We buy jointly for municipal heat and power utilities whose staff still climb into tanks, boilers and flues to inspect them. We ask for a tethered, caged quadcopter with a gimbal camera and lidar, to do that work from outside the manway.

1. Quantity: 100 aircraft a year. Price: at most EUR 30,000 each without ground station, with no more than EUR 10,000 spent on tooling in total.
2. It is handed through a round 600 mm manway in a side wall.
3. Mass: 3.0 kg without tether. It lifts 60 m of our tether, which is 4 mm thick and weighs 1.11 kg in all.
4. Our ground stations supply 400 V DC, 10 A at most, with data on the same pair. The usual draw is to be 1,500 W. The tether ends in a push-pull plug for an M12 panel socket.
5. The tether's carabiner, of 7 mm bar, may pull with 785 N, upward or aft. None of this may reach the plug.
6. The 4K picture must reach from straight down to straight up, and stay level while the aircraft banks by 25 degrees. Light: at least 10,000 lm forward, down and up.
7. It maps the space and holds its place in the dark, without satellites, and warns of flammable gas.
8. It may touch a wall at 1 m/s without a propeller touching anything.
9. Flights last two hours, at -20 to +50 °C. Flight electronics: IP54.
10. On site, with hand tools, our staff change a propeller, a leg or the whole camera gimbal within 15 minutes each.

The maker is a small-series equipment firm. In house or through suppliers it has machining, sheet work, casting, moulding, printing, routing and circuit assembly, with the usual metals, plastics and rubbers. It doesn't work carbon fibre.

# The design

**Lifting a cable that hangs off the tail**

I reckon with 3.4 kg of aircraft, over the target, and 1.11 kg of tether: 4.5 kg, or 44 N. A tether under the belly would load all rotors alike, but it would hang in the downward picture and lie under the feet. So it leaves behind the lidar, 184 mm aft of the rotors' middle. By moments, the rear pair then takes 10.9 × 309 / 249.5 = 13.5 N more. That makes about 15 N for each rear rotor and 7 N for each front one.

A 7-inch propeller needs 240 W of ideal power for 15 N. With a propeller efficiency of 0.55 that is about 430 W at the shaft, and at 17,700 rpm 0.23 N m. With a 25 mm stator the bought motor would be rated at 0.22 N m, and the rear pair would run above that for as long as the whole tether is up. A 28 mm stator of the same length brings the rating to about 0.22 × (28/25)² = 0.28 N m, a fifth more than this hover takes, and adds 60 g on all four. The controllers hold the peak to 0.5 N m. I estimate the motor's limit at 23 N, half as much again as the rear hover. That is a thin reserve, taken for the manway's sake, and it stays open. With the excess weight gone it becomes 23 / 14 = 1.6 times the hover; flights with the whole tether must show before release whether that is enough.

**What a 600 mm hole allows**

Handed in nose first, the aircraft shows a section 479 mm wide and 262 mm high. So that nobody has to aim it, I ask that even the rectangle round this section pass with 20 mm to spare on each side. Its diagonal is 546 mm. With 8-inch propellers and the same gap for the camera the width grows to 530 mm and the diagonal to 591 mm, which leaves 4 mm a side. Seven inches it is.

A ball cage round all four rotors would measure at least 546 mm inside, and its ribs would stand in every picture. Instead each rotor gets an upper guard and an open lower ring, 198 mm across, joined by five posts 42 mm long. Camera and lidar look out past them.

The rings are 2 mm 7075 sheet, laser-cut. Carbon plate would be lighter, but this firm doesn't work it. The arms are 5 mm phenolic laminate, 18 mm wide. At 23 N and 114 mm from the rotor, the section through the first screw hole sees 2.6 N m / 61 mm³ = 43 MPa. The motors hang under the arms, so that the arms lie in the slower inflow and not in the wash.

The blade tips clear the posts by 3.5 mm. To stop 3.4 kg from 1 m/s within that distance takes a mean force of 490 N, which is more than I trust these light rings with. From 0.6 m/s it takes 175 N.

**Sixty amperes in a small body**

1,500 W at 400 V is 3.75 A; at the motors' 25 V it is 60 A. Two isolated converters share this. At 97.4 % each loses 20 W. One converter would shed all 40 W through one sink, and at 1.7 K/W it would reach 118 °C in air of 50 °C. Two reach about 84 °C, an estimate still to be tested.

Each converter is screwed straight to an aluminium sink that reaches through the box wall. A rail on the sink carries the heat up to a finned deck sink in the front rotor's inflow.

The sealed lower box holds the 400 V electronics, power board, modem and gas sensor. The bay above holds the computer and motor controllers. Two fans blow filtered air through it, and the controllers are bedded on the 1.5 mm aluminium lower deck, which spreads their heat. One common sealed box would trap the computer's 18 W.

**A camera that looks straight up**

The gimbal stands between the front rings, toward their forward edges, so nothing hides the floor or the ceiling ahead. The aircraft turns to pan; a third axis would only add mass at the nose. Roll has ±30 degrees and pitch ±90, with hard stops five degrees further.

Pitch moves an estimated 150 g. Balanced to 0.005 N m, and with about 0.002 N m to reach 90 degrees a second in 0.05 s, it needs 0.007 N m of the motor's 0.03. For roll, if all 240 g sat at the camera's 5.5 mm offset, the torque would be 0.013 N m against 0.06. Both motors drive directly, so there is no backlash in the picture.

The yoke holds the camera on both sides. The pitch motor has two bearings of its own, and a rigid third one would bind. The idler bearing therefore sits in a carrier that floats on an O-ring.

Six lamps of 2,000 lm sit at the front corners, three a side, on carriers that shed their heat into the inflow. The lidar is a bought, sealed unit above the tail. Its axis leans 60 degrees aft, so the scanned band stands steeply and takes in ceiling, side walls and the floor behind.

**785 N past the plug**

The carabiner clips round a 7075 pin between two laminate frames. In the middle of its 80 mm span the bending moment is 15.7 N m, and the 9 mm waist sees 220 MPa.

An upward pull runs almost in line with two M4 tie screws, which lead it through aluminium posts to the lower deck: 45 MPa in each. An aft pull tips the lidar hood with 785 × 91.5 mm = 72 N m. Two toes, 54 mm ahead of the upper deck's rear edge, hold it down with about 670 N each, or 130 MPa in an M3 screw. The nylon hood between them is the uncertain link.

In flight the tether lies in a bell mouth of 12 mm radius, three times its thickness. It snaps in through a 3.4 mm slit and pulls out upward when the aircraft is hoisted, so the pin takes the load.

**A hundred a year, and EUR 10,000 for tools**

An injection mould for the electronics box alone would use up the tooling money. Box, housing, hood, yoke and camera case are therefore sintered in PA12, with melted-in brass inserts for the machine screws. This also gives closed lead channels in the yoke. Plates are laser-cut or routed and keep one thickness each, but for a seal groove in the upper deck; posts, pin and stub are turned. Foam seals are cut from sheet, and hard stops set their squeeze. Only the silicone service cap needs a mould, and a small one.

Motors, propellers, controllers, converters, camera, lidar, computer and gas sensor are bought.

**Leads, assembly and repair**

Phase leads run under the arms, and lamp leads under the guards' rims. The camera's leads pass through the hollow roll shaft, the yoke and the hollow pitch stub, so they twist near the axes and don't swing.

Assembly starts in the open box, where its leads are made fast. The lower deck follows, with the bay on it, and the free plugs are drawn up through its holes. Then come the rotor units, legs, upper deck, hood with lidar, top cover, gimbal and side loop. Slit grommets are laid round the leads once the plugs are through, so a plug may be larger than its hole in the rubber.

A propeller comes off with one nut, a leg with four screws, and the gimbal with four screws and one plug.

**Check against the brief**

1. Price and tooling: not costed. Printed nylon, sheet parts and bought drives serve it, but both sums must be worked out from suppliers' prices before release.
2. Manway: met nose first, with at least 27 mm a side, or about 16 mm with the bumpers of point 8. Held level, the aircraft won't pass a 600 mm hole in a roof; it must go in nose down.
3. Mass: missed, at an estimated 3.42 kg before cables, which the sums above leave out. Aluminium instead of carbon in cage, deck and loop costs much of the excess. The 450 g lidar must give way to a lighter one, whose shape then sets its cup and hood anew; what else has to go, cables counted, must be worked out. Lifting 60 m: to be tested; before cables are counted, the rear motors then give 0.23 of their rated 0.28 N m.
4. Supply: 400 V and 10 A met, at 3.9 A and a peak of 115 A × 25 V / 0.974 / 400 V = 7.4 A; the M12 socket and a modem for the data are fitted. The draw is missed narrowly: 1,560 W with the whole tether up. At 3.0 kg each rotor lifts 1 N less; that saves 2 × 430 W × (1 − (14/15)^1.5) = 85 W on the rear pair alone. The 1,475 W left hang on a guessed propeller efficiency, and leave out the loss in the tether, whose resistance we must ask of the buyer. So the draw is to be measured at that weight, at the ground station; if it exceeds 1,500 W, more weight has to go.
5. Tether pull: the pin holds, at 220 MPa against a yield of about 500 MPa for 7075-T6, and so do the tie and toe screws, at 130 MPa or less against 640 MPa in class 8.8. The laminate frames with their screws, the hood with its inserts and the decks are to be tested. The plug stays unloaded only if the tether is left slack between carabiner and plug.
6. Camera angles: met, ±90 and ±30 degrees. While the aircraft leans fore or aft, one end of the pitch range falls short by that angle. Light: 12,000 lm nominal; the lamps dim when hot, so full light needs turning rotors. To be tested at 50 °C.
7. Mapping, holding place and gas warning: to be tested.
8. Wall contact: missed. I expect about 0.6 m/s, still to be tested; the small tip gap is the price of the narrow cage. At 175 N, a stop from 1 m/s takes 1.7 J / 175 N = 9.7 mm. Foam bumpers round the cage must yield the missing 6.2 mm. At twice that thickness, some 12 mm and to be tested, they widen the section to 503 mm and its diagonal to 567 mm, which still passes the manway but without the 20 mm a side I asked for. At the nose, foam on the rims alone won't do: the lamps stand 5 mm ahead of the front rims, out at the corners, and a wall met more than about 4 degrees askew strikes a lamp first. How foam can cover these corners without dimming the lamps has to be worked out.
9. Two hours, temperature and IP54: to be tested, rear motors and converters first.
10. Repair times: to be tested.

**Heavy at the tail, bare at the rim**

The model that follows still has the heavy lidar and no bumpers. Both changes, and the rest of the weight that has to go, hold up its release.

design.py (build123d, millimetres) builds the pieces and their assembly, and ends with product, the parts list, where each made piece names the folder of its shop programs. Its other words: bodies: what moves as one, the first standing still; joins: how the copies of a body hold; joints: a tree, each at 0 in the pose drawn; flexible: thin and springy; cables: drawn only; order: each copy with the way it comes from, and how far; show: about six seconds of the product at work; yearly: how many are made in a year; spec: the ratings, loads, sizes and flows of such a product; drives: what moves each axis; tools: tool points with their payload; balances: it walks, flies, swims or balances. Part 1 of 4:

FILE: design.py
import functools
import math

from build123d import *

# Tethered inspection drone. The nose is toward -y, the origin lies under the middle of the rotors.
# Box, housing and lidar hood, which hold the 400 V leads, take the flame-retardant grade of PA12

# Fasteners
M2_CLEAR, M25_CLEAR, M3_CLEAR, M4_CLEAR = 2.4, 2.9, 3.4, 4.5
INSERT_HOLE, INSERT_LENGTH, INSERT_DEPTH, INSERT_BOSS = 4, 4, 6.5, 8
LARGE_INSERT_HOLE, LARGE_INSERT_LENGTH, LARGE_INSERT_DEPTH, LARGE_INSERT_BOSS = 5, 8, 10.5, 11
SMALL_INSERT_HOLE = 3.5
CLINCH_D, CLINCH_H, CLINCH_HOLE, CLINCH_SHANK = 6.3, 1.5, 4.2, 0.9  # self-clinching nut M3
M3_WASHER, M4_WASHER = (7, 3.2, 0.5), (9, 4.3, 0.8)  # ISO 7089
M3_NUT, TOOTHED_WASHER = (5.5, 3, 2.4), (6, 3.2, 0.4)  # ISO 4032, DIN 6797
SMALL_PILOT = 1.7  # for 2.2 thread-forming screws
SHORT_SPACER, LONG_SPACER = 10, 20
DAMPER_D, DAMPER_LENGTH, DAMPER_STUD = 8, 8, 5.5
BOARD_T, BOARD_HOLE = 1.6, 3.2
WALL, LEAD_IN = 2, 0.3
SHEET_GASKET_T, SHEET_GASKET_ROOM = 0.5, 0.4
SEAL_T, SEAL_ROOM = 1.5, 1  # foam gaskets, and the room that a hard stop leaves them
POWER_PLUG, INLET_PLUG, PLUG_WALL, PLUG_PITCH = (16, 8, 8), (12, 6, 6), 0.8, 7.2  # the power plugs are XT60
PHASE_PLUG = (20.6, 8, 6.5)  # MR60

# Rotor units. A unit's own x axis points along its arm, toward the body.
FRONT_ROTOR, FRONT_ARM_ANGLE = (139.5, -125), 27
REAR_ROTOR, REAR_ARM_ANGLE = (131.5, 124.5), -45
PLATE_T, CAGE_T, RING_OUT, RING_IN, RING_Z = 3, 2, 99, 92.5, 60
POST_D, POST_LENGTH, POST_CIRCLE, POST_PAD = 5, 42, 95, 4
POST_THREAD, POST_DRILL, POST_CHAMFER = 8, 10.5, 0.2
POST_ANGLES, STAY_ANGLE = (40, 110, 180, -110, -40), 110
RING_TOP = RING_Z + CAGE_T
GUARD_Z = RING_TOP + POST_LENGTH
GUARD_TOP = GUARD_Z + CAGE_T
SPOKE_W, GUARD_ARM_W, GUARD_HUB, GUARD_BLEND = 6.5, 24, 16, 2
ARM_W, ARM_T, ARM_SEAT = 18, 5, 14
ARM_LENGTH, ARM_SCREWS = 138, (114, 132)
ARM_Z = GUARD_Z - ARM_T
SHAFT_CLEAR = 8
RING_TAB_W, RING_BLEND = 8, 3
FRONT_TABS, REAR_TABS = ((36.5, -99.5), (85, -8.5)), ((84, 28), (35, 77))  # where the lower rings meet the deck
FRONT_RING_ENDS, REAR_RING_ENDS = (9, 67), (-62, -24)
LOWER_GUSSET = [(190, -207), (211, -207), (211, -190.5), (233.5, -190.5), (235.5, -145), (200, -145)]
UPPER_GUSSET = [(190, -207), (237, -207), (237, -135), (200, -135)]
LOWER_GUSSET_WINDOW = [(229.5, -185), (218.5, -185), (229.5, -166)]
UPPER_GUSSET_WINDOW = [(232, -186), (218.5, -186), (230.5, -166)]
GUARD_EAR, GUARD_EAR_HOLE = [(44, -113.5), (59, -113.5), (59, -104), (46, -104)], (55, -109.5)

# Motors: outside diameter, length, base, bell face, stator diameter and stack, shaft with its bore and its nose beyond the bell, bearing, hole circles
ROTOR_MOTOR = dict(d=33, length=27, base=5.5, face=2, core=28, stack=15, shaft=5, bore=0, nose=14.5, bearing=(11, 5), thread=3, circle=19, bell_thread=0, bell_circle=0)  # seat: 4 x M3 on 19
ROLL_MOTOR = dict(d=40, length=18, base=4.5, face=4, core=35, stack=5, shaft=10, bore=8, nose=2.5, bearing=(15, 3), thread=2.5, circle=22, bell_thread=2.5, bell_circle=25)
PITCH_MOTOR = dict(d=26, length=18.5, base=4.5, face=4, core=21, stack=5, shaft=6, bore=4, nose=0.8, bearing=(10, 3), thread=2.5, circle=19, bell_thread=2, bell_circle=14)
SLOTS, MAGNETS, AIR_GAP, BELL_WALL, COIL_END = 12, 14, 0.25, 1, 1.5
BASE_INSET, PILOT_H, PILOT_PLAY = 1, 2, 0.2  # a base is that much smaller than its bell; a pocket centres it
PROP_HUB_D, PROP_HUB_H = 14, 7  # seat: 5 mm bore, M5 nut
PROP_Z = ARM_Z - ROTOR_MOTOR["length"] - PROP_HUB_H
# Blade of 7 x 4 inches: radius, width before and behind its line, rise from trailing to leading edge, thickness
BLADE = [(5, 3.5, 3.5, 2.5, 3), (12, 5, 6, 4.5, 2.6), (20, 7.5, 9.5, 6.5, 2.4), (29, 9, 12.5, 8, 2.2), (38, 9, 13, 8, 2), (50, 7.5, 11, 6, 1.8), (62, 6, 9, 4, 1.5), (76, 4.5, 6.5, 2.4, 1.2), (86, 3.4, 4.6, 1.5, 1), (89, 2.2, 3, 0.9, 0.7)]
BLADE_ANGLES = (68, 61, 94, 66)

# Belly lattice, with an upturned ear under each arm
LATTICE_Z, LATTICE_T, BEND_R = 16, 1.5, 2
EAR_FOLD, EAR_ANGLE, EAR_HALF, EAR_STRAP = 100, 50, 29, 7.5
EAR_OUTLINE = [(0, 21.5), (0, 29), (4, 29), (16, 13)]
EAR_WINDOW = [(1, 21.5), (6, 13)]
EAR_SCREW_AT, EAR_SCREW_SPAN, FOOT_SEAT = 11, 7, 4
BUFFER_D, BUFFER_H, BUFFER_SQUEEZE, PROP_PAD = 6, 3, 0.3, 6.6  # a rubber buffer on the box backs each ear in a landing
REAR_EAR_SHIFT = -3
SKID_LENGTH, SKID_W, SKID_H, SKID_BEVEL = 40, 7, 3, 45
LATTICE_NOSE, LATTICE_WAIST, LATTICE_TAIL = (18, -86.5), [(60, -43), (55, -20), (63, -1.5)], (33, 66.5)
FRONT_WINDOW = [(37.5, -79), (51.5, -54), (51.5, -47), (48, -31), (43, -22.5), (14, 3)]
REAR_WINDOW = [(46, -13), (67.5, 33), (41, 60), (16, 50), (16, 10.5)]
TAB_W, TAB_DROP, TAB_RELIEF, TAB_HOLE_Z, TAB_HOLE_SPAN = 16, 10.5, 1.5, 8, 9
LATCH_TAB_Y, LATCH_SLOT = 62, (10, 3)
LATCH_RIB, LATCH_RIB_GAP = (7, 8, 4), 0.5
LATCH_STRAP = (TAB_W - LATCH_RIB[0]) / 2 - LATCH_RIB_GAP
GAS_Y, GRILLE_SLOT, GRILLE_PITCH, GRILLE_LENGTH = 38, 3, 4.5, 24
FRONT_SCREWS, WAIST_SCREWS, TAIL_SCREWS = (22.5, -83), (48, -21), (29, 60)
POWER_SCREWS, WING_SCREWS, GAS_SCREWS = ((20, -44.5), (20, 16)), (49.5, 9.5), (20, GAS_Y)

# Feet and stays
FOOT_PROFILE = [(89, 0), (97, 0), (98, 12), (82, 24), (82, 19)]
FOOT_W, FOOT_ROUND, FOOT_EYE, FOOT_EYE_Z = 28, 10, (18, 12), 10.5
STAY_D, STAY_SOCKET, STAY_GRIP, STAY_TIP = 3, 3.3, 12, (73.5, 18, 14)
SOCKET_LENGTH, SOCKET_TIP_D, SOCKET_ROOT_D = 17, 5.2, 9
FITTING_LENGTH, FITTING_D, FITTING_PAD = 24, 7.5, 2

# Electronics box
BOX_Z, BOX_TOP, BOX_EDGE = LATTICE_Z + LATTICE_T, 58.5, 9
FLOOR_Z = BOX_Z + WALL
BOX_NOSE, BOX_FLANK, FLANK_ANGLE, BOX_REAR = -107, 85.5, 30, 119.5  # the rear flanks are the lines |x| + y = BOX_REAR
NOSE_R, WING_R, TAIL_R = 10, 12, 25
RAMP_Y, RAMP_ANGLE = 68, 33
RAMP_SCREWS, CAP_AT, CAP_SIZE, CAP_TAB = [(-20.5, 20), (20.5, 20), (0, 41)], 26, (22, 14), (15.5, 10.5)
CAP_FLANGE, CAP_RECESS, CAP_GAP, CAP_TAB_T, CAP_RIDGE = 1.3, 0.8, 1.2, 1.2, (5, 1, 0.4)
CAP_LAP, CAP_BEAD, CAP_BEAD_T, CAP_BEAD_ROOM, HOLDER_T = 1.2, 0.8, 1, 1.5, 6
STRAP, STRAP_Y, STRAP_BARB = (3, 1.2, 24), -4.9, (4.4, 3)
READER, READER_SET, READER_GRIP, CARD_SLOT, CARD_Y = (14, 8, 15), 4, 5, (11.3, 1, 13), -2.6  # a microSD card stands 2 out of its slot
USB_Y, USB_MOUTH = 1.5, (13.5, 7.5)  # takes the 12.35 x 6.5 overmould of a USB-C plug
GASKET_W, GASKET_T, GASKET_ROOM, LEDGE_T = 2.5, 2, 1.4, 1.5
TAIL_BOSS, BOSS_H, BOSS_RIB = (0, 103), 8, 20
BREATHER_AT, BREATHER_HOLE, BREATHER_HEAD = (53, 36), 3, (5, 2.5)  # along the left flank, and height
GAS_SENSOR_D, GAS_SENSOR_H, GAS_PORT, FOAM_T = 20, 16.6, 18, 5  # four-series gas sensor can
GAS_PINS, GAS_PIN_CIRCLE, GAS_PIN, GAS_SOCKET_HOLE = range(180, 361, 45), 13.5, (1.5, 4.5), 2.6
# Heat sinks on the left, the right and the rear left flank: length, span of the screws; number, pitch, thickness and height of the fins; middle of the rail
SINKS = [dict(length=70, screws=56, fins=20, pitch=2.5, fin_t=1, fin_h=7, rail=0), dict(length=70, screws=56, fins=13, pitch=4, fin_t=1.5, fin_h=8.5, rail=-5), dict(length=52, screws=38, fins=13, pitch=2.5, fin_t=1, fin_h=7)]
SINK_AT, SINK_Z, SINK_H, SINK_BASE = (-30, -5, -1), 43.5, 24, 1.5
PEDESTAL, SINK_LAP, SINK_PLAY = WALL + SEAL_ROOM, 3.5, 0.3
RAIL_FOOT, RAIL_TOP, RAIL_T, RAIL_THREAD, RAIL_DRILL = 9, 17, 6, 4.8, 5.8
DECK_SINK, DECK_SINK_SCREWS = (60, 15, 4), 54
DECK_FINS, DECK_FIN_PITCH, DECK_FIN = 24, 2, (0.5, 12, 25)
CONVERTER_H, CONVERTER_T, CONVERTER_END, CONVERTER_OUT, CONVERTER_IN = 23, 9.5, 3.5, 16, -20

# Boards in the box
BOARD_Z = FLOOR_Z + SHORT_SPACER
BOARD_TOP = BOARD_Z + BOARD_T
POWER_BOARD, POWER_BOARD_Y = (54, 84), -18
POWER_PLUGS = {"left lamps": (-22.5, 7.8), "right lamps": (22.5, 7.8), "flight": (-23.3, 23.3), "gimbal": (22.5, 22), "computer": (-9, 38), "modem": (2, 38), "switch": (9.5, 38), "lidar": (0, 13)}
# The heavy wires are soldered into the boards, and have their plugs at the far end. Holes on the right half of the power board:
BUS_WIRES = {"plus": (6, -38.3), "minus": (11.5, -33)}
FEED_WIRES = {"front minus": (23, -19.5), "front plus": (23, -14.5), "rear plus": (23, -9.5), "rear minus": (23, -4.5)}
BUS_WIRE_D, FEED_WIRE_D = 4.2, 3.2  # 12 and 14 AWG in silicone
INLET_BOARD, INLET_BOARD_AT = (42, 62), (-50, 4)
INLET_LEADS = {"tether": (-8.4, 27), "left converter": (14, -23), "right converter": (-14, -23), "modem": (14, 27.5), "deck": (-6, 11.5)}
EARTH_SCREWS, LUG_T, LUG_REACH, LUG_BARREL = [(-x, y) for x, y in (WAIST_SCREWS, WING_SCREWS)], 0.5, 6, 6
EARTH_SLEEVE, DECK_EARTH = 4.5, (-20, 48)
GAS_BOARD, GAS_PLUG = (50, 24), (0, 6)

# Decks and the housing between them
LOWER_DECK_T, UPPER_DECK_T = RING_Z - BOX_TOP, 2.5
DECK_TOP = GUARD_TOP + UPPER_DECK_T
DECK_POST_D, DECK_POST_LENGTH = 6, ARM_Z - RING_Z
HOUSING = [(36.5, -89), (69, -33), (69, 35), (20, 84)]
HOUSING_R, END_WALL, DECK_OVERHANG = 6, 3, 1.5
PILLARS, PILLAR_D, NOSE_FOOT = [(63, -5.5), (18, -82.5)], 9, 8  # the pair at the nose is only that high
TIE_POST, TIE_POST_D, TIE_THREAD, TIE_DRILL = (16, 76), 8, 10, 13  # under the tie screws of the lidar hood
DECK_GROOVE = 3
ARM_SEAL_ROOM, ARM_SEAL_AT, ARM_SEAL_T, ARM_SEAL_SQUEEZE = 2.1, 106.5, 4, 0.45  # squeezed that much from each side
GIMBAL_PLATE, GIMBAL_PLATE_SCREWS, NOSE_WINDOW, NOSE_BOSS = (69, 41), (60, 35), 34, 7
FAN, FAN_T, FAN_HOLES, FAN_BORE, FAN_AT, FAN_BARS = 25, 10, 20, 23, (17, 90), (4, 4.6, 1.4)  # 25 mm fan, 20 mm hole pattern
OUTLET_AT, FILTER_D, FILTER_T, FILTER_LIP, FILTER_SEAT = (-20.5, 77), 22, 3, 0.7, (27, 27, 4)
GROMMETS, GROMMET_HOLE = [(-33.5, -5.5), (33.5, -5.5), (0, -76), (0, 56)], 18
GROMMET_GRIP = 0.2  # a grommet's bore is this much under its lead
# The leads through the left, the nose and the tail grommet, as (x, y, diameter)
SIDE_LEADS = {"front minus": (1, -4.8, FEED_WIRE_D), "front plus": (-3.2, -2.3, FEED_WIRE_D), "rear plus": (-3.2, 2.3, FEED_WIRE_D), "rear minus": (1, 4.8, FEED_WIRE_D), "lamps": (4.6, 0, 3.2)}
NOSE_LEADS = {"gimbal": (-4, -2.5, 3.5), "serial": (4.5, 2.5, 1.6), "left converter": (0.5, 2, 1.6), "right converter": (4.5, -2.5, 1.6)}
TAIL_LEADS = {"tether": (0, 0, 4), "flight": (0, -5.3, 2), "gas": (3.7, -3.7, 2), "card": (5.3, 0, 1.6), "lidar data": (3.7, 3.7, 2), "lidar power": (0, 5.3, 2), "network": (-3.7, 3.7, 2), "earth": (-5.3, 0, 1.6), "computer": (-3.7, -3.7, 2)}
COMPUTER, COMPUTER_Y, COMPUTER_HOLES, COMPUTER_MODULE = (54, 88), -12, (46, 80), (45, 69.6)  # 260-pin module
MODULE_X, MODULE_LIFT, MODULE_HOLES = 4.5, 2.5, [(19, -31.8), (19, 31.8)]
COMPUTER_CONVERTER, COMPUTER_CONVERTER_Y, COMPUTER_CONVERTER_HOLES = (23, 33, 7), 6, 24
ESC, ESC_AT, ESC_HOLES, ESC_R, ESC_SOCKET_X = (17, 28, 6), [(48, -26.5), (48, 15.5)], 22, 4, 4.25
FLIGHT_BOARD, FLIGHT_HOLES, FLIGHT_Y = 38, 30.5, -2  # 30.5 mm flight board pattern
COVER, COVER_LEAN, COVER_SPACERS = [(16, -59), (34, -34), (34, 49)], 16, [(10, -43), (21, 33)]
COVER_ROOF = 3
COVER_TOP = DECK_TOP + LONG_SPACER + COVER_ROOF
PHASE_D, PHASE_WIRE_D, PHASE_WAY, ARM_TIE_AT, LAMP_WAY, LAMP_WAY_D = 5, 2.2, (6.5, ARM_Z - 3.5), 40, (-23, 99), 8.5
DECK_WAYS, DECK_WAY_D, SIGNAL_WAY = [(0, 33), (0, 64)], 14, (26, -2)

# Side loop, as (x, z)
LOOP_Y, LOOP_W, LOOP_CHAMFER, HEIGHT = 3.5, 12, 0.3, 262
LOOP_OUTSIDE = [(16, 3), (-106, 3), (-173, 90), (-184, 195), (-150, 240), (-70, HEIGHT), (40, HEIGHT), (105, 245), (146, 216)]
LOOP_INSIDE = [(139, 207), (100, 234), (38, HEIGHT - LOOP_W), (-68, HEIGHT - LOOP_W), (-141, 229), (-166, 188), (-159, 97), (-101, 14), (16, 14)]
LOOP_STRUT_W, LOOP_LUG, LOOP_LUG_HOLES, LOOP_RIB = 14, (22, 5, 24), (7, 18), 42

# Lamps
LAMP, LAMP_DEPTH, LAMP_WALL, LAMP_FLOOR, LAMP_COVER_T = 26, 11, 1.3, 2.5, 3
LAMP_SCREWS, LAMP_BOARD_SCREWS, LAMP_BOARD_T = 21.4, 16.8, 1
LAMP_THREAD, LAMP_DRILL, LAMP_LEAD_HOLE, LAMP_BRANCH_D, LAMP_LEAD_Z = 6, 8, 3.5, 2.2, 6
LAMP_X, LAMP_TILT = 225.5, 20
DOWN_LAMP, FORWARD_LAMP = (-202, 79), (-212.5, 98)  # middle of each lamp's back, as (y, z)
UP_LAMP = (-203, 114)  # lights the ceiling
FLANGE_T = POST_LENGTH - DECK_POST_LENGTH
CARRIER_TOP = GUARD_Z - FLANGE_T
LAMP_POST, CARRIER_SCREWS = (207, -202), [(LAMP_X - 6, -197), (LAMP_X + 6, -197)]
CARRIER_REAR, CARRIER_WEB, CARRIER_NECK, CARRIER_ACCESS = -192, 5.5, 2.5, 6.5
FLANGE = [(207, -206.5), (237, -206.5), (237, -189.5), (211, -189.5), (211, -197.5), (207, -197.5)]
FLANGE_EYE, FLANGE_EYE_D = (213, -191.5), 1.5
EMITTER, EMITTER_TURN = 7, 45
LAMP_LEAD_D = SIDE_LEADS["lamps"][2]
TIE_ANGLES, LAMP_CONNECTOR, LAMP_CONNECTOR_AT = (150, 117, 62), (6, 10, 5), (233, -170)

# Gimbal. Its pieces are drawn about the point where roll and pitch axis cross.
GIMBAL = (-5, -176.5, 85)
DRUM_D, DRUM_WALL, DRUM_BACK, DAMPER_SQUARE = 48, 2, 7, 27
DRUM_FLAT, DRUM_FLAT_LENGTH, DRUM_FLAT_WALL = 21.5, 10.5, 1.3  # leaves the dampers 3.5 of travel over the deck
DRUM_SEAM, DRUM_SEAM_ANGLE = (0.6, 0.4), 24
DRUM_Y = HOUSING[0][1] - PLATE_T - DAMPER_LENGTH - GIMBAL[1]
HUB_D, HUB_FRONT, HUB_REAR, HUB_ROOM, HUB_FLOOR, HUB_COVER_T = 53, 39, 55, 44, 3, 1.5
HUB_SEAT = DRUM_Y - DRUM_BACK - ROLL_MOTOR["length"]
LABYRINTH, HUB_COVER_SEAT = 0.8, HUB_FRONT + 1 + HUB_COVER_T
ROLL_RANGE, PITCH_RANGE, OVERTRAVEL = 30, 90, 5
ROLL_LUG_HALF, HUB_SCREWS = 6, [(0, -HUB_ROOM / 2 + 3), (0, HUB_ROOM / 2 - 3)]
MOTOR_POD, MOTOR_POD_D, POD_END = (-38, -17.5), 30, 3
IDLER_POD, IDLER_POD_D = (28.5, 47), 27
YOKE_T, CHANNEL_D = 16, 6
MOTOR_ARM = [(-37.5, 8), (-37.5, 14), (-26.4, HUB_REAR), (-15, HUB_REAR), (-17.5, HUB_FRONT), (-24.5, 14), (-24.5, 8)]
IDLER_ARM = [(45.3, 8), (45.3, 13), (41, 44), (26.4, HUB_REAR), (15, HUB_REAR), (15, HUB_FRONT), (27, HUB_FRONT), (31, 35.5), (34, 13), (34, 8)]
MOTOR_CHANNEL, IDLER_CHANNEL = [(-31.5, 11), (-24, 39.5), (-17, 44.5)], [(40.8, 10), (36.5, 37), (30, 44), (17, 44.5)]
CASE_X, CASE_FRONT, CASE_REAR, CASE_H, CASE_ROUND, CASE_WALL, CASE_LID = (-16.5, 27.5), -30, 30.5, 44, 11, 2, 3
CASE_MIDDLE = sum(CASE_X) / 2
CASE_SEAM = CASE_H / 2 - CASE_LID
CASE_RIM = CASE_SEAM - SHEET_GASKET_ROOM
CASE_SCREWS = [(CASE_MIDDLE + side * 18.3, y) for side in (-1, 1) for y in (-26, 17)]
CAMERA, CAMERA_SCREWS, LENS_D, WINDOW_D, WINDOW_T = (30, 38, 30), (18, 24), 26, 29, 1
LID_T, LID_REAR, LID_PAD = 1.5, 27.5, (24, 30, CASE_SEAM - CAMERA[2] / 2)
LID_FINS, LID_FIN_PITCH, LID_FIN_T, LID_FIN_H, LID_FIN_REAR = 11, 3, 1, 6, 24
LUG_RADII, LUG_ANGLE, LUG_HALF, LUG_H = (15.5, 19.5), 25, 9, 4.5
STUB_D, STUB_BORE, STUB_PILOT, STUB_FLANGE, STUB_FLANGE_T, STUB_SHOULDER, STUB_CIRCLE = 10, 6, 8, 20, 1.5, 4.5, 15.6
BEARING_D, BEARING_W, CARRIER_D, CARRIER_LIP = 19, 5, 23, 1  # 6800 bearing
BEARING_SEAT, JOURNAL, STUB_COLLAR = BEARING_D - 0.008, STUB_D - 0.01, 11.2  # K7 and g6: the bearing comes off the stub with its carrier
BEARING_X = CASE_X[1] + STUB_SHOULDER
CARRIER_X = BEARING_X - 0.5
CARRIER_LENGTH, CARRIER_BORE = BEARING_X - CARRIER_X + BEARING_W + CARRIER_LIP, 17
O_RING, O_RING_GROOVE, POD_BORE = (21, 1.5), (21.3, 2), 23.8
BELL_ACCESS, LEAD_SLOT, BUSH_FLANGE = 4.2, 4.4, (12, 1)
CAMERA_LEADS, CAMERA_SOCKET = {"video": (0.5, 2), "gyro": (-1.1, 1)}, (7, 5, 9)  # height in the stub and diameter
POD_CAP_T, POD_SCREW_X, POD_SCREW_Z = 1.5, 41.8, IDLER_POD_D / 2 - 0.5

# Lidar, its mount and its guard
LIDAR_BASE, LIDAR_TILT = (0, 115, 137), 60
LIDAR_D, LIDAR_FOOT, LIDAR_FINS, LIDAR_WINDOW, LIDAR_CAP, LIDAR_FLUTES = 68, 7, 21, 18, 4, 20
TURRET_D, TURRET_SPINDLE, TURRET_LENS = 60, 10, 14
LIDAR_HOLES, CUP_T, CUP_D, CUP_EARS = 32, 4, 72, (29.5, 25.5)  # lidar base: 4 x M3
CUP_DRAIN, CUP_DRAIN_AT = 6.5, (61, 1.5)  # degrees round the cup, and height in it
LIDAR_GASKET, WEEP_HOLE = (68, 63), 1.5
HOOD_HALF, HOOD_FRONT, HOOD_NECK, HOOD_WALL, HOOD_FLOOR = 40, 51, 26, 3, 8
HOOD_RIB, HOOD_RIB_T = [(22, 111), (31, 124.5)], 1.5
TOE_W, TOE_H, TOE_END, TIE_COLUMN, TIE_SCREW = 7.5, 13.5, 4.7, 10, 60
TIE_SEAT = GUARD_TOP - LARGE_INSERT_LENGTH + TIE_SCREW - M4_WASHER[2]
SOCKET_AT, SOCKET_D, SOCKET_FLANGE, PLUG_LENGTH = (109, 118.5), 12, 15, 16.5
SOCKET_FLATS, SOCKET_NOSE, SOCKET_NUT = 10.5, 4.5, (14, SOCKET_D, 2.5)
SOCKET_DEPTH, REAR_PLUG = 11, (10, 7)
GIMBAL_SOCKET_DEPTH, GIMBAL_PLUG = 8, (10, 9)
FRAME = [(54, 110), (100, 110), (102, 150), (138, 193), (199, 186), (199, 207), (128, 209), (73, 211), (64, 201), (54, 135)]  # as (y, z)
FRAME_WINDOW, FRAME_SCREWS = [(74, 160), (94, 162), (120, 196), (91, 192)], [(60, 118), (92, 118), (85, 149)]
FRAME_T, ANCHOR_AT, ANCHOR_D, ANCHOR_WAIST, ANCHOR_GROOVE = 4, (77, 200), 14, 9, 4
BRIDGE_Y, BRIDGE_Z, BRIDGE_W, BRIDGE_H, BRIDGE_SAG, BRIDGE_BLEND, BRIDGE_END = 194, 196.5, 7.5, 8, 18, 15, 4
BRIDGE_SPAN = 10  # between the two screws at each end
TETHER_D = 4
FAIRLEAD_AT, FAIRLEAD_BORE, FAIRLEAD_THROAT, FAIRLEAD_R, FAIRLEAD_SLIT = (170, 203), 5, 4, 3 * TETHER_D, TETHER_D - 0.6
TUBE_CLIP = [((-123, 47.5), (-113, 33)), ((-120.5, 57), (-104, 36))]

cos, sin = (lambda a: math.cos(math.radians(a))), (lambda a: math.sin(math.radians(a)))
BOTTOM, TOP = (Align.CENTER, Align.CENTER, Align.MIN), (Align.CENTER, Align.CENTER, Align.MAX)
UP, DOWN, AFT, FORE, RIGHT, LEFT = (0, 0, 1), (0, 0, -1), (0, 1, 0), (0, -1, 0), (1, 0, 0), (-1, 0, 0)
SUB, CUT_TO = Mode.SUBTRACT, Mode.INTERSECT


def polar(radius, angle):
    return radius * cos(angle), radius * sin(angle)


def pair(*points):
    """Each point and its mirror image across the middle, left first."""
    return [(side * x, y) for x, y in points for side in (-1, 1)]


def whole(half):
    """An outline from its right half."""
    return [*half, *[(-x, y) for x, y in reversed(half) if x]]


def square(w, h=None):
    return [(x * w / 2, y * (h or w) / 2) for x in (-1, 1) for y in (-1, 1)]


def bolt_circle(diameter, start=45):
    return [polar(diameter / 2, start + 90 * k) for k in range(4)]


def from_rotor(rotor, *points):
    """Points of the left side, given by |x| and y, as seen from that rotor."""
    return [(rotor[0] - x, y - rotor[1]) for x, y in points]


def facing(point, way):
    return Plane(point, z_dir=way).location


def spot(place, x=0, y=0, z=0):
    """A point of a placed piece."""
    return tuple((place * Pos(x, y, z)).position)


def way(place, x=0, y=0, z=1):
    """A direction of a placed piece."""
    return tuple((place * Pos(x, y, z)).position - place.position)


def outline(points):
    """A face within these corners, whichever way they run."""
    area = sum(a[0] * b[1] - b[0] * a[1] for a, b in zip(points, [*points[1:], points[0]]))
    return Face(Wire.make_polygon(points if area > 0 else points[::-1]))


def strip(a, b, width):
    """A round-ended strip from a to b."""
    a, b = Vector(a), Vector(b)
    with BuildSketch() as sketch:
        with Locations((a + b) / 2):
            SlotCenterToCenter((b - a).length, width, rotation=math.degrees(math.atan2((b - a).Y, (b - a).X)))
    return sketch.sketch


def sector(inner, outer, start, end):
    middle = (start + end) / 2
    arcs = [Edge.make_three_point_arc(*(polar(r, a) for a in angles)) for r, angles in ((outer, (start, middle, end)), (inner, (end, middle, start)))]
    return Face(Wire([arcs[0], Edge.make_line(polar(outer, end), polar(inner, end)), arcs[1], Edge.make_line(polar(inner, start), polar(outer, start))]))


def corners(sketch, hollow):
    """The sharp corners of a sketch: the hollow or the pointed ones."""
    face, found = sketch.sketch_local.face(), []
    for vertex in face.vertices():
        here = Vector(vertex)
        ways = [e.tangent_at(end) * (1 - 2 * end) for e in face.edges() for end in (0, 1) if (e.position_at(end) - here).length < 1e-4]
        if len(ways) == 2 and ways[0].dot(ways[1]) > -0.99 and face.is_inside(here + (ways[0] + ways[1]).normalized() * 0.1) != hollow:
            found.append(vertex)
    return found


def rod(a, b, d, end_d=None):
    a, b = Vector(a), Vector(b)
    plane, length = Plane(a, z_dir=b - a), (b - a).length
    return Solid.make_cone(d / 2, end_d / 2, length, plane) if end_d else Solid.make_cylinder(d / 2, length, plane)


def chamfered_hole(d, depth=None):
    """A hole with a lead-in at its mouth."""
    CounterSinkHole(d / 2, d / 2 + LEAD_IN, depth, 90)


def flat_seat(d, depth):
    """A shallow round seat with a flat floor and a lead-in at its mouth."""
    Cylinder(d / 2, depth, align=TOP, mode=SUB)
    Cone(d / 2 - LEAD_IN, d / 2 + LEAD_IN, 2 * LEAD_IN, align=TOP, mode=SUB)


def lead_in(mouth, inward, d):
    """The chamfer at the mouth of a bore."""
    return rod(mouth, Vector(mouth) + Vector(inward) * 2 * LEAD_IN, d + 2 * LEAD_IN, d - 2 * LEAD_IN)


def tapped(d, depth, places, male=False):
    """Threads of a bought unit: each place is a mouth and the way in."""
    pitch = {2: 0.4, 2.5: 0.45, 3: 0.5, 4: 0.7, 5: 0.8, 12: 1}[d]
    return [{"male": male, "d": d, "pitch": pitch, "from": list(p), "to": [round(u + depth * v, 3) for u, v in zip(p, w)]} for p, w in places]


# Places, in the order front left, front right, rear left, rear right
ROTORS = [Pos(side * x, y) * Rot(0, 0, angle if side < 0 else 180 - angle) for (x, y), angle in ((FRONT_ROTOR, FRONT_ARM_ANGLE), (REAR_ROTOR, REAR_ARM_ANGLE)) for side in (-1, 1)]
CORNERS = [rotor * Pos(shift, 0) for rotor, shift in zip(ROTORS, (0, 0, REAR_EAR_SHIFT, REAR_EAR_SHIFT))]  # of the ears and feet
EAR = Plane((EAR_FOLD - (BEND_R + LATTICE_T) * sin(EAR_ANGLE), 0, BOX_Z + BEND_R - (BEND_R + LATTICE_T) * cos(EAR_ANGLE)), x_dir=(-cos(EAR_ANGLE), 0, sin(EAR_ANGLE)), z_dir=(sin(EAR_ANGLE), 0, cos(EAR_ANGLE))).location
RAMP = Pos(0, RAMP_Y, BOX_Z) * Rot(RAMP_ANGLE, 0, 0)
FLANKS = [Plane((side * (BOX_FLANK * cos(FLANK_ANGLE) + t * sin(FLANK_ANGLE)), t * cos(FLANK_ANGLE) - BOX_FLANK * sin(FLANK_ANGLE), SINK_Z), x_dir=(sin(FLANK_ANGLE), side * cos(FLANK_ANGLE), 0), z_dir=(side * cos(FLANK_ANGLE), -sin(FLANK_ANGLE), 0)).location for side, t in zip((-1, 1), SINK_AT)]
FLANKS += [Rot(0, 0, 45) * Plane((SINK_AT[2], BOX_REAR * cos(45), SINK_Z), x_dir=LEFT, z_dir=AFT).location]
SINK_PLACES = [flank * Pos(0, 0, -WALL) for flank in FLANKS]
DECK_SINKS = [place * Pos(sink["rail"], RAIL_TOP, PEDESTAL + RAIL_T / 2) * Rot(-90, 0, 180) for place, sink in zip(SINK_PLACES[:2], SINKS)]
BREATHER = FLANKS[0] * Pos(SINK_AT[0] - BREATHER_AT[0], BREATHER_AT[1] - SINK_Z)
LAMPS = [Pos(side * LAMP_X, *at) * turn for side in (-1, 1) for at, turn in ((DOWN_LAMP, Rot(180 - LAMP_TILT, 0, 0)), (FORWARD_LAMP, Rot(90, 0, 180)), (UP_LAMP, Rot(0, 0, 180)))]
LAMP_LEAD = facing((0, -LAMP / 2, LAMP_LEAD_Z), FORE)
LIDAR = Pos(*LIDAR_BASE) * Rot(-LIDAR_TILT, 0, 0)
BOX_BOSSES = [*pair(*FRONT_TABS, *REAR_TABS), TAIL_BOSS]
BOSS_WEBS = [*zip(pair(FRONT_TABS[1]), (180 + FLANK_ANGLE, -FLANK_ANGLE)), (TAIL_BOSS, 90)]  # the bosses that stand off the wall, and the way to it
DECK_POSTS = [spot(rotor, u)[:2] for rotor in ROTORS for u in ARM_SCREWS]
ARM_SEALS = [rotor * Pos(ARM_SEAL_AT + ARM_SEAL_T / 2, 0, GUARD_TOP) * Rot(90, 90 * side, 0) * Pos(0, 0, -ARM_SEAL_T / 2) for rotor, side in zip(ROTORS, (1, -1, -1, 1))]
TOE_POSTS = DECK_POSTS[5::2]  # the inner posts of the rear arms
NOSE_SCREWS = [(x, HOUSING[0][1], GIMBAL[2] + z) for x, z in square(*GIMBAL_PLATE_SCREWS)]
SIDE_WALL = lambda side, at, depth=0: Plane((side * (HOUSING[1][0] - depth), *at), x_dir=(0, -side, 0), z_dir=(-side, 0, 0)).location  # z points inward
INLETS = [SIDE_WALL(side, FAN_AT) for side in (-1, 1)]
OUTLETS = [SIDE_WALL(side, OUTLET_AT, FILTER_SEAT[2]) for side in (-1, 1)]
FAN_SCREWS = square(FAN_HOLES)[::3]
EAR_SCREWS = [(EAR_SCREW_AT, side * EAR_SCREW_SPAN) for side in (-1, 1)]
BUFFER_SEAT = LATTICE_T + BUFFER_H - BUFFER_SQUEEZE
ESC_SCREWS = [(x, y + end * ESC_HOLES / 2) for x, y in pair(*ESC_AT) for end in (-1, 1)]
COMPUTER_CONVERTER_TAPS = [(0, end * COMPUTER_CONVERTER_HOLES / 2) for end in (-1, 1)]
COMPUTER_CONVERTER_SCREWS = [(x, y + COMPUTER_CONVERTER_Y) for x, y in COMPUTER_CONVERTER_TAPS]
COMPUTER_SCREWS = [(x, y + COMPUTER_Y) for x, y in square(*COMPUTER_HOLES)]
FLIGHT_SCREWS = [(x, y + FLIGHT_Y) for x, y in square(FLIGHT_HOLES)]
LATTICE_SCREWS = pair(FRONT_SCREWS, WAIST_SCREWS, TAIL_SCREWS)
FLOOR_SCREWS = pair(*POWER_SCREWS, WING_SCREWS, GAS_SCREWS)
POWER_HOLES = [(x, y - POWER_BOARD_Y) for x, y in pair(*POWER_SCREWS)]
WING_HOLES = [(x - INLET_BOARD_AT[0], y - INLET_BOARD_AT[1]) for x, y in EARTH_SCREWS]
GAS_HOLES = pair((GAS_SCREWS[0], 0))
GAS_SOCKETS = [polar(GAS_PIN_CIRCLE / 2, angle) for angle in GAS_PINS]
STAY_START = Vector(*polar(POST_CIRCLE, STAY_ANGLE), RING_Z - FITTING_PAD / 2)
STAY_WAY = (Vector(STAY_TIP) + Vector(REAR_EAR_SHIFT / 2, 0) - STAY_START).normalized()  # one socket angle serves front and rear
STAY_SLOPE, STAY_HEADING = math.degrees(math.asin(-STAY_WAY.Z)), math.degrees(math.atan2(STAY_WAY.Y, STAY_WAY.X))
STAY_FROM = FITTING_LENGTH - STAY_GRIP
STAY_LENGTH = math.floor((Vector(STAY_TIP) + Vector(REAR_EAR_SHIFT, 0) - STAY_START).length - STAY_FROM + STAY_GRIP - 0.5)
LOOP_THREADS, STRUT_HOLES = pair((TAB_HOLE_SPAN / 2, TAB_HOLE_Z)), [(0, COVER_TOP + z) for z in LOOP_LUG_HOLES]
CUP_SCREWS = square(2 * CUP_EARS[0], 2 * CUP_EARS[1])
PITCH_SCREWS = bolt_circle(PITCH_MOTOR["circle"])
BRIDGE_SCREWS = [(BRIDGE_Y, BRIDGE_Z + end * BRIDGE_SPAN / 2) for end in (-1, 1)]
CAMERA_PADS, LID_SCREWS = square(*CAMERA_SCREWS), [(x - CASE_MIDDLE, y) for x, y in CASE_SCREWS]
SOCKET = Plane((-HOOD_HALF, *SOCKET_AT), x_dir=UP, z_dir=LEFT).location
FEED_SOCKET, PHASE_SOCKET = (Pos(side * ESC_SOCKET_X, 0, ESC[2]) * Rot(0, 0, 90) for side in (1, -1))
CONVERTER_SOCKETS = [(Pos(x, 0, -CONVERTER_T) * Rot(180, 0, 0), size) for x, size in ((CONVERTER_OUT, POWER_PLUG), (CONVERTER_IN, INLET_PLUG))]


# Guards, arms and stays

def guard_sketch(arm_angle):
    """Rim, hub, five spokes and the broad spoke that lies on the arm."""
    with BuildSketch() as sketch:
        Circle(RING_OUT)
        Circle(RING_IN, mode=SUB)
        Circle(GUARD_HUB)
        for angle in POST_ANGLES:
            Rectangle(POST_CIRCLE, SPOKE_W, rotation=arm_angle + angle, align=(Align.MIN, Align.CENTER))
        Rectangle(POST_CIRCLE, GUARD_ARM_W, rotation=arm_angle, align=(Align.MIN, Align.CENTER))
        Rectangle(ARM_LENGTH, ARM_W, rotation=arm_angle, align=(Align.MIN, Align.CENTER))
    return sketch.sketch


def guard_holes(arm_angle):
    return [*(polar(POST_CIRCLE, arm_angle + a) for a in POST_ANGLES), *(polar(u, arm_angle) for u in ARM_SCREWS), *bolt_circle(ROTOR_MOTOR["circle"], arm_angle + 45)]


def gusset(points, window):
    """The lamp corner outside a front rim."""
    with BuildSketch() as sketch:
        add(outline(from_rotor(FRONT_ROTOR, *points)))
        Circle(POST_CIRCLE, mode=SUB)
    with BuildSketch() as opening:
        add(outline(from_rotor(FRONT_ROTOR, *window)))
        fillet(opening.vertices(), 2)
    return sketch.sketch, opening.sketch


def make_front_guard():
    """The left one; turned over, it is the right one."""
    corner, window = gusset(UPPER_GUSSET, UPPER_GUSSET_WINDOW)
    with BuildPart() as guard:
        with BuildSketch() as plan:
            add(guard_sketch(FRONT_ARM_ANGLE))
            add(corner)
            add(outline(from_rotor(FRONT_ROTOR, *GUARD_EAR)))
            fillet(corners(plan, hollow=True), GUARD_BLEND)
            fillet(corners(plan, hollow=False), 2)
            add(window, mode=SUB)
        extrude(amount=CAGE_T)
        with Locations(*guard_holes(FRONT_ARM_ANGLE), *from_rotor(FRONT_ROTOR, LAMP_POST, *CARRIER_SCREWS)):
            Hole(M3_CLEAR / 2)
        with Locations(*from_rotor(FRONT_ROTOR, GUARD_EAR_HOLE)):
            Hole(M2_CLEAR / 2)
        Hole(SHAFT_CLEAR / 2)
    return guard.part


def make_rear_guard():
    with BuildPart() as guard:
        with BuildSketch() as plan:
            add(guard_sketch(0))
            fillet(corners(plan, hollow=True), GUARD_BLEND)
            fillet(corners(plan, hollow=False), 2)
        extrude(amount=CAGE_T)
        with Locations(*guard_holes(0)):
            Hole(M3_CLEAR / 2)
        Hole(SHAFT_CLEAR / 2)
    return guard.part


def lower_ring(rotor, arm_angle, ends, tabs, corner=None, holes=()):
    """An open rim whose two ends turn in to the deck."""
    posts, tabs = [polar(POST_CIRCLE, arm_angle + a) for a in POST_ANGLES], from_rotor(rotor, *tabs)
    with BuildPart() as ring:
        with BuildSketch() as plan:
            add(sector(RING_IN, RING_OUT, ends[1], ends[0] + 360))
            for angle, tab in zip(ends, tabs):
                add(strip(polar(POST_CIRCLE, angle), tab, RING_TAB_W + 0.4))
            with Locations(*posts):
                Circle(POST_PAD + 0.4)
            if corner:
                add(corner[0])
            offset(amount=RING_BLEND)
            offset(amount=-RING_BLEND)
            if corner:
                fillet(corners(plan, hollow=False), 1.5)
                add(corner[1], mode=SUB)
        extrude(amount=CAGE_T)
        with Locations(*posts, *tabs, *holes):
            Hole(M3_CLEAR / 2)
    return ring.part


def make_front_ring():
    return lower_ring(FRONT_ROTOR, FRONT_ARM_ANGLE, FRONT_RING_ENDS, FRONT_TABS, gusset(LOWER_GUSSET, LOWER_GUSSET_WINDOW), from_rotor(FRONT_ROTOR, LAMP_POST))


def make_rear_ring():
    return lower_ring(REAR_ROTOR, REAR_ARM_ANGLE, REAR_RING_ENDS, REAR_TABS)


def make_arm():
    with BuildPart() as arm:
        with BuildSketch() as plan:
            Circle(ARM_SEAT)
            Rectangle(ARM_LENGTH, ARM_W, align=(Align.MIN, Align.CENTER))
            fillet(corners(plan, hollow=True), 10)
            fillet(corners(plan, hollow=False), 2)
        extrude(amount=ARM_T)
        with Locations(*bolt_circle(ROTOR_MOTOR["circle"]), *[(u, 0) for u in ARM_SCREWS]):
            Hole(M3_CLEAR / 2)
        Hole(SHAFT_CLEAR / 2)
    return arm.part


def tapped_post(d, length, thread, thread_depth, drill_depth):
    """A turned post, tapped at both ends."""
    core = {3: 2.5, 4: 3.3}[thread] / 2
    end = [(0, drill_depth + core / math.tan(math.radians(59))), (core, drill_depth), (core, thread_depth), (thread / 2, thread_depth), (thread / 2, 0), (d / 2 - POST_CHAMFER, 0), (d / 2, POST_CHAMFER)]
    with BuildPart() as post:
        with BuildSketch(Plane.XZ):
            add(outline([*end, *[(r, length - z) for r, z in reversed(end)]]))
        revolve(axis=Axis.Z)
    return post.part


def make_ring_post():
    return tapped_post(POST_D, POST_LENGTH, 3, POST_THREAD, POST_DRILL)


def make_deck_post():
    return tapped_post(DECK_POST_D, DECK_POST_LENGTH, 3, POST_THREAD, POST_DRILL)


def make_tie_post():
    """Takes the tether's pull from a tie screw down to the lower deck"""
    return tapped_post(TIE_POST_D, GUARD_TOP - RING_Z, 4, TIE_THREAD, TIE_DRILL)


def make_anchor_pin():
    """The tether's carabiner clips round its waist, which keeps it in the middle."""
    with BuildPart() as pin:
        add(tapped_post(ANCHOR_D, 2 * HOOD_HALF, 4, TIE_THREAD, TIE_DRILL))
        with Locations((0, 0, HOOD_HALF)):
            Torus(ANCHOR_WAIST / 2 + ANCHOR_GROOVE, ANCHOR_GROOVE, mode=SUB)
    return pin.part


def make_stay():
    with BuildPart() as stay:
        Cylinder(STAY_D / 2, STAY_LENGTH, align=BOTTOM)
    return stay.part


def make_stay_fitting():
    """Its pad lies under the lower ring, on a post's screw."""
    start, along = Vector(0, 0, -FITTING_PAD / 2), Vector(cos(STAY_SLOPE), 0, -sin(STAY_SLOPE))
    with BuildPart() as fitting:
        with BuildSketch(Plane.XY.offset(-FITTING_PAD)):
            add(strip((0, 0), (6, 0), 2 * POST_PAD))
        extrude(amount=FITTING_PAD)
        add(rod(start + along * 3, start + along * (FITTING_LENGTH - 8), FITTING_D))
        add(rod(start + along * (FITTING_LENGTH - 8), start + along * FITTING_LENGTH, FITTING_D, SOCKET_TIP_D))
        split(bisect_by=Plane.XY, keep=Keep.BOTTOM)
        add(rod(start + along * STAY_FROM, start + along * (FITTING_LENGTH + 1), STAY_SOCKET), mode=SUB)
        add(lead_in(start + along * FITTING_LENGTH, -along, STAY_SOCKET), mode=SUB)
        with Locations((0, 0, -FITTING_PAD)):
            Cylinder(3.1, 8, align=TOP, mode=SUB)
        Hole(M3_CLEAR / 2)
    return fitting.part

def make_foot():
    """A loop under an ear of the lattice, with a socket for each of two stays. Its screws go in from outside, so a leg comes off whole."""
    seat = [spot(EAR, s)[::2] for s in (EAR_WINDOW[-1][0] - 1, EAR_OUTLINE[-1][0])]
    with BuildPart() as foot:
        with BuildSketch(Plane.XZ) as side:
            add(outline([*FOOT_PROFILE[:3], *seat, *FOOT_PROFILE[3:]]))
            fillet([v for v in side.vertices() if v.Y < FOOT_PROFILE[3][1] - 2], 2.5)
        extrude(amount=FOOT_W, both=True)
        with BuildSketch(Plane.YZ):
            with Locations((0, 0.2)):
                RectangleRounded(FOOT_W, 32, FOOT_ROUND, align=(Align.CENTER, Align.MIN))
        extrude(amount=2 * EAR_FOLD, mode=CUT_TO)
        tips = [(Vector(STAY_TIP[0], side * STAY_TIP[1], STAY_TIP[2]), Vector(STAY_WAY.X, side * STAY_WAY.Y, STAY_WAY.Z)) for side in (-1, 1)]
        for tip, along in tips:
            add(rod(tip, tip + along * SOCKET_LENGTH, SOCKET_TIP_D, SOCKET_ROOT_D))
        with BuildSketch(Plane.YZ.offset(FOOT_PROFILE[-1][0] - 1)):
            with Locations((0, FOOT_EYE_Z)):
                Ellipse(FOOT_EYE[0] / 2, FOOT_EYE[1] / 2)
        extrude(amount=FOOT_W, mode=SUB)
        for tip, along in tips:
            add(rod(tip - along, tip + along * STAY_GRIP, STAY_SOCKET), mode=SUB)
            add(lead_in(tip, along, STAY_SOCKET), mode=SUB)
        with Locations(*[EAR * Pos(*point, -FOOT_SEAT) for point in EAR_SCREWS]):
            Cylinder(M3_CLEAR / 2, 2 * FOOT_SEAT, align=BOTTOM, mode=SUB)
            Cylinder(3.1, FOOT_W, align=TOP, mode=SUB)
    return foot.part


# Belly

def latch_rib_sketch(gap=0):
    """The round-nosed rib before the latch tab, seen from below."""
    width, length, _ = LATCH_RIB
    with BuildSketch() as sketch:
        with Locations((0, LATCH_TAB_Y - LATCH_RIB_GAP - length / 2)):
            Rectangle(width + 2 * gap, length + 2 * gap)
        fillet(sketch.vertices().group_by(Axis.Y)[0], width / 3 + gap)
    return sketch.sketch


def lattice_sketch():
    """The flat middle of the lattice, up to the folds of its ears and tabs."""
    fold = lambda corner, v: spot(corner, EAR_FOLD, v)[:2]
    with BuildSketch() as sketch:
        add(outline(whole([LATTICE_NOSE, fold(CORNERS[1], EAR_HALF), fold(CORNERS[1], -EAR_HALF), *LATTICE_WAIST, fold(CORNERS[3], EAR_HALF), fold(CORNERS[3], -EAR_HALF), LATTICE_TAIL])))
        fillet([v for v in sketch.vertices() if (round(abs(v.X), 2), round(v.Y, 2)) in LATTICE_WAIST], 20)
        for points in (whole(FRONT_WINDOW), REAR_WINDOW, [(-x, y) for x, y in REAR_WINDOW]):
            with BuildSketch(mode=SUB) as window:
                add(outline(points))
                fillet(window.vertices(), 3)
        for y, away in ((LOOP_Y + BEND_R, -1), (LATCH_TAB_Y - BEND_R, 1)):
            with Locations((0, y + away * 5)):
                Rectangle(TAB_W + 2 * TAB_RELIEF, 10, mode=SUB)
        add(latch_rib_sketch(LATCH_RIB_GAP), mode=SUB)
        with Locations(*[(k * GRILLE_PITCH, GAS_Y) for k in (-1, 0, 1)]):
            SlotOverall(GRILLE_LENGTH, GRILLE_SLOT, rotation=90, mode=SUB)
        with Locations(*[(k * GRILLE_PITCH, GAS_Y) for k in (-2, 2)]):
            SlotOverall(GRILLE_LENGTH - 6, GRILLE_SLOT, rotation=90, mode=SUB)
        with Locations(*LATTICE_SCREWS):
            Circle(M3_CLEAR / 2, mode=SUB)
    return sketch.sketch


def ear_sketch():
    """An ear beyond its bend; x runs up the ear."""
    half = [*EAR_WINDOW[::-1], *EAR_OUTLINE]
    with BuildSketch() as sketch:
        add(outline([*half, *[(s, -v) for s, v in reversed(half)]]))
        fillet([v for v in sketch.vertices() if v.X > EAR_WINDOW[0][0] + 1], 3)
        with Locations(*EAR_SCREWS):
            Circle(CLINCH_HOLE / 2, mode=SUB)
    return sketch.sketch


def tab_sketch(latch):
    """A tab below its bend; y runs down the tab. One takes the side loop, the other a payload's latch."""
    drop = LATTICE_Z - BEND_R - TAB_HOLE_Z
    with BuildSketch() as sketch:
        Rectangle(TAB_W, TAB_DROP, align=(Align.CENTER, Align.MIN))
        fillet(sketch.vertices().group_by(Axis.Y)[-1], 2)
        if latch:
            with Locations((0, drop)):
                SlotOverall(*LATCH_SLOT, mode=SUB)
        else:
            with Locations(*pair((TAB_HOLE_SPAN / 2, drop))):
                Circle(M3_CLEAR / 2, mode=SUB)
    return sketch.sketch


def make_lattice():
    with BuildPart() as lattice:
        extrude(Pos(0, 0, LATTICE_Z) * lattice_sketch(), LATTICE_T, dir=UP)
        for corner in CORNERS:
            for side in (-1, 1):
                with BuildSketch(Plane(corner * Plane.XZ.location * Pos(EAR_FOLD, BOX_Z + BEND_R, side * (EAR_HALF - EAR_STRAP / 2)))):
                    add(sector(BEND_R, BEND_R + LATTICE_T, 270 - EAR_ANGLE, 270))
                extrude(amount=EAR_STRAP / 2, both=True)
            extrude(corner * EAR * ear_sketch(), LATTICE_T, dir=way(corner * EAR))
        for y, away in ((LOOP_Y, -1), (LATCH_TAB_Y, 1)):
            with BuildSketch(Plane.YZ):
                with Locations((y - away * BEND_R, LATTICE_Z - BEND_R)):
                    add(sector(BEND_R, BEND_R + LATTICE_T, 45 - 45 * away, 135 - 45 * away))
            extrude(amount=TAB_W / 2, both=True)
            extrude(Pos(0, y, LATTICE_Z - BEND_R) * Rot(-90, 0, 0) * tab_sketch(away > 0), LATTICE_T, dir=(0, away, 0))
        with Locations((0, LATCH_TAB_Y, LATTICE_Z - BEND_R)):
            Box(TAB_W - 2 * LATCH_STRAP, 2 * BEND_R, 2 * BEND_R, align=BOTTOM, mode=SUB)
    return lattice.part


def make_skid():
    """Half-round rubber strip; its rounded ends are cut on a bevel"""
    short = SKID_LENGTH / 2 - SKID_H * math.tan(math.radians(SKID_BEVEL))
    with BuildPart() as skid:
        with BuildSketch():
            Ellipse(SKID_W / 2, SKID_H)
            split(bisect_by=Plane.XZ)
        extrude(amount=SKID_LENGTH / 2, both=True)
        with BuildSketch(Plane.YZ):
            add(outline([(SKID_H, short - SKID_LENGTH), (SKID_H, SKID_LENGTH - short), (-2 * SKID_H, 2 * short - SKID_LENGTH / 2), (-2 * SKID_H, SKID_LENGTH / 2 - 2 * short)]))
        extrude(amount=SKID_W, both=True, mode=CUT_TO)
    return skid.part


def make_side_loop():
    """Carrying handle and ceiling bumper; x across the aircraft, y up."""
    with BuildPart() as loop:
        with BuildSketch() as plan:
            add(outline([*LOOP_OUTSIDE, *LOOP_INSIDE]))
            with Locations((0, COVER_TOP + 1)):
                Rectangle(LOOP_STRUT_W, HEIGHT - LOOP_W / 2 - COVER_TOP, align=(Align.CENTER, Align.MIN))
            fillet([v for v in plan.vertices() if (round(v.X), round(v.Y)) in LOOP_OUTSIDE[3:-1] + LOOP_INSIDE[1:6]], 60)
            fillet(corners(plan, hollow=True), 15)
            fillet(corners(plan, hollow=False), 2)
        extrude(amount=PLATE_T)
        chamfer(loop.edges().filter_by(Plane.XY), LOOP_CHAMFER)  # the hand closes on these edges
        with Locations(*LOOP_THREADS):
            Hole(1.5)  # M3
        with Locations(*STRUT_HOLES):
            Hole(M3_CLEAR / 2)
    return loop.part


# Electronics box

def kite(inset=0):
    """The plan of the box, or a line that far inside it."""
    flank, rear, nose = BOX_FLANK - inset, BOX_REAR - inset * math.sqrt(2), BOX_NOSE + inset
    wing = (flank + rear * sin(FLANK_ANGLE)) / (cos(FLANK_ANGLE) + sin(FLANK_ANGLE))
    with BuildSketch() as sketch:
        add(outline(whole([((flank + nose * sin(FLANK_ANGLE)) / cos(FLANK_ANGLE), nose), (wing, rear - wing), (0, rear)])))
        for y, radius in ((nose, NOSE_R), (rear - wing, WING_R), (rear, TAIL_R)):
            fillet([v for v in sketch.vertices() if abs(v.Y - y) < 1e-3], radius - inset)
    return sketch.sketch


def hull(inset):
    with BuildPart() as solid:
        extrude(Pos(0, 0, BOX_Z + inset) * kite(inset), BOX_TOP - BOX_Z)
        fillet(solid.edges().group_by(Axis.Z)[0], BOX_EDGE - inset)
        split(bisect_by=Plane(RAMP).offset(inset), keep=Keep.TOP)
    return solid.part


def boss_sketch(grow=0):
    """The screw bosses of the box; a web as wide as the boss joins those that stand off the wall."""
    with BuildSketch() as bosses:
        with Locations(*BOX_BOSSES):
            Circle(INSERT_BOSS / 2 + grow)
        for at, angle in BOSS_WEBS:
            add(strip(at, Vector(at) + Vector(polar(INSERT_BOSS, angle)), INSERT_BOSS + 2 * grow))
    return bosses.sketch


def gasket_sketch(inset=0):
    """A band inside the box's wall and its screw bosses."""
    with BuildSketch() as band:
        for step, mode in ((inset, Mode.ADD), (GASKET_W + inset, SUB)):
            with BuildSketch(mode=mode) as room:
                add(kite(WALL + step))
                add(boss_sketch(step), mode=SUB)
                offset(amount=-1)
                offset(amount=1)
    return band.sketch


def cap_sketch(gap=0):
    with BuildSketch() as sketch:
        SlotOverall(CAP_SIZE[0] + 2 * gap, CAP_SIZE[1] + 2 * gap)
    return sketch.sketch


def cap_tab_sketch(gap=0):
    with BuildSketch() as sketch:
        with Locations((0, CAP_TAB[1] + gap)):
            RectangleRounded(CAP_TAB[0] + 2 * gap, CAP_SIZE[1] / 2 + gap, 1, align=(Align.CENTER, Align.MAX))
    return sketch.sketch


def pedestal_size(sink, gap=0):
    return sink["length"] - 2 * (SINK_LAP - gap), SINK_H - 2 * (SINK_LAP - gap)


def latch_rib():
    width, length, high = LATCH_RIB
    end = LATCH_TAB_Y - LATCH_RIB_GAP
    with BuildPart() as rib:
        with BuildSketch(Plane.YZ):
            add(outline([(end - length, BOX_Z), (end - length, LATTICE_Z), (end, LATTICE_Z - high), (end, BOX_Z)]))
        extrude(amount=width, both=True)
        extrude(latch_rib_sketch(), BOX_Z, mode=CUT_TO)
        fillet([edge for edge in rib.faces().sort_by(Axis.Z)[0].edges() if edge.center().Y < end - LEAD_IN], 1)
    return rib.part


def make_box():
    with BuildPart() as box:
        add(hull(0))
        pad = [spot(EAR, EAR_SCREW_AT + end * PROP_PAD / 2, 0, BUFFER_SEAT)[::2] for end in (-1, 1)]
        with BuildSketch(*[Plane(corner * Plane.XZ.location) for corner in CORNERS]):  # props for the buffers
            add(outline([*pad, *[(EAR_FOLD + WALL / 2, z) for _, z in reversed(pad)]]))
        extrude(amount=PROP_PAD / 2, both=True)
        add(hull(WALL), mode=SUB)
        split(bisect_by=Plane.XY.offset(BOX_TOP), keep=Keep.BOTTOM)
        with BuildSketch(Plane.XY.offset(BOX_TOP - GASKET_ROOM)):  # ledge for the gasket
            add(kite(WALL / 2))
            add(Face(gasket_sketch(0.2).face().inner_wires()[0]), mode=SUB)
        extrude(amount=-LEDGE_T)
        with BuildSketch(Plane.XY.offset(BOX_TOP)):
            add(boss_sketch())
            add(kite(WALL / 2), mode=CUT_TO)
        extrude(amount=-BOSS_H)
        to_wall = BOX_FLANK - WALL / 2 - Vector(FRONT_TABS[1]).dot(Vector(polar(1, -FLANK_ANGLE)))
        with BuildSketch(*[Plane(Pos(*at, BOX_TOP - BOSS_H) * Rot(0, 0, angle) * Plane.XZ.location) for at, angle in BOSS_WEBS[:2]]):  # ribs under the side bosses
            add(outline([(-INSERT_HOLE / 2, 0), (to_wall, 0), (to_wall, -BOSS_RIB)]))
        extrude(amount=INSERT_HOLE / 2, both=True)
        with Locations(*[(x, y, BOX_TOP) for x, y in BOX_BOSSES]):
            chamfered_hole(INSERT_HOLE, INSERT_DEPTH)
        with BuildSketch(Plane.XY.offset(FLOOR_Z)):  # collar round the gas sensor
            with Locations((0, GAS_Y)):
                Circle(GAS_SENSOR_D / 2 + 0.4 + WALL)
                Circle(GAS_SENSOR_D / 2 + 0.4, mode=SUB)
        extrude(amount=2 * FOAM_T)
        add(lead_in((0, GAS_Y, FLOOR_Z + 2 * FOAM_T), DOWN, GAS_SENSOR_D + 0.8), mode=SUB)
        with Locations((0, GAS_Y, BOX_Z)):
            Hole(GAS_PORT / 2, 2 * WALL)
        with Locations(*[(x, y, BOX_Z) for x, y in LATTICE_SCREWS + FLOOR_SCREWS], *[RAMP * Pos(*p) for p in RAMP_SCREWS]):
            Hole(M3_CLEAR / 2, 2 * WALL)
        with Locations(*[(x, y, BOX_Z) for x, y in EARTH_SCREWS]):  # metal sleeves take the clamp load of the earth screws
            Hole((EARTH_SLEEVE + PILOT_PLAY) / 2, 2 * WALL)
        with Locations(BREATHER):
            Hole(BREATHER_HOLE / 2, 2 * WALL)
        add(latch_rib())
        for recess in (cap_sketch(CAP_GAP), cap_tab_sketch(CAP_GAP)):
            extrude(RAMP * Pos(0, CAP_AT) * recess, CAP_RECESS, both=True, mode=SUB)
        extrude(RAMP * Pos(0, CAP_AT) * cap_sketch(-CAP_LAP), 2 * WALL, both=True, mode=SUB)
        for flank, sink in zip(FLANKS, SINKS):
            with Locations(flank):
                Box(*pedestal_size(sink, SINK_PLAY), 3 * WALL, mode=SUB)
    return box.part


def make_box_gasket():
    with BuildPart() as gasket:
        extrude(gasket_sketch(0.2), GASKET_T)
    return gasket.part


def make_vent_foam():
    with BuildPart() as foam:
        Cylinder(GAS_SENSOR_D / 2 + 0.3, FOAM_T, align=BOTTOM)
    return foam.part
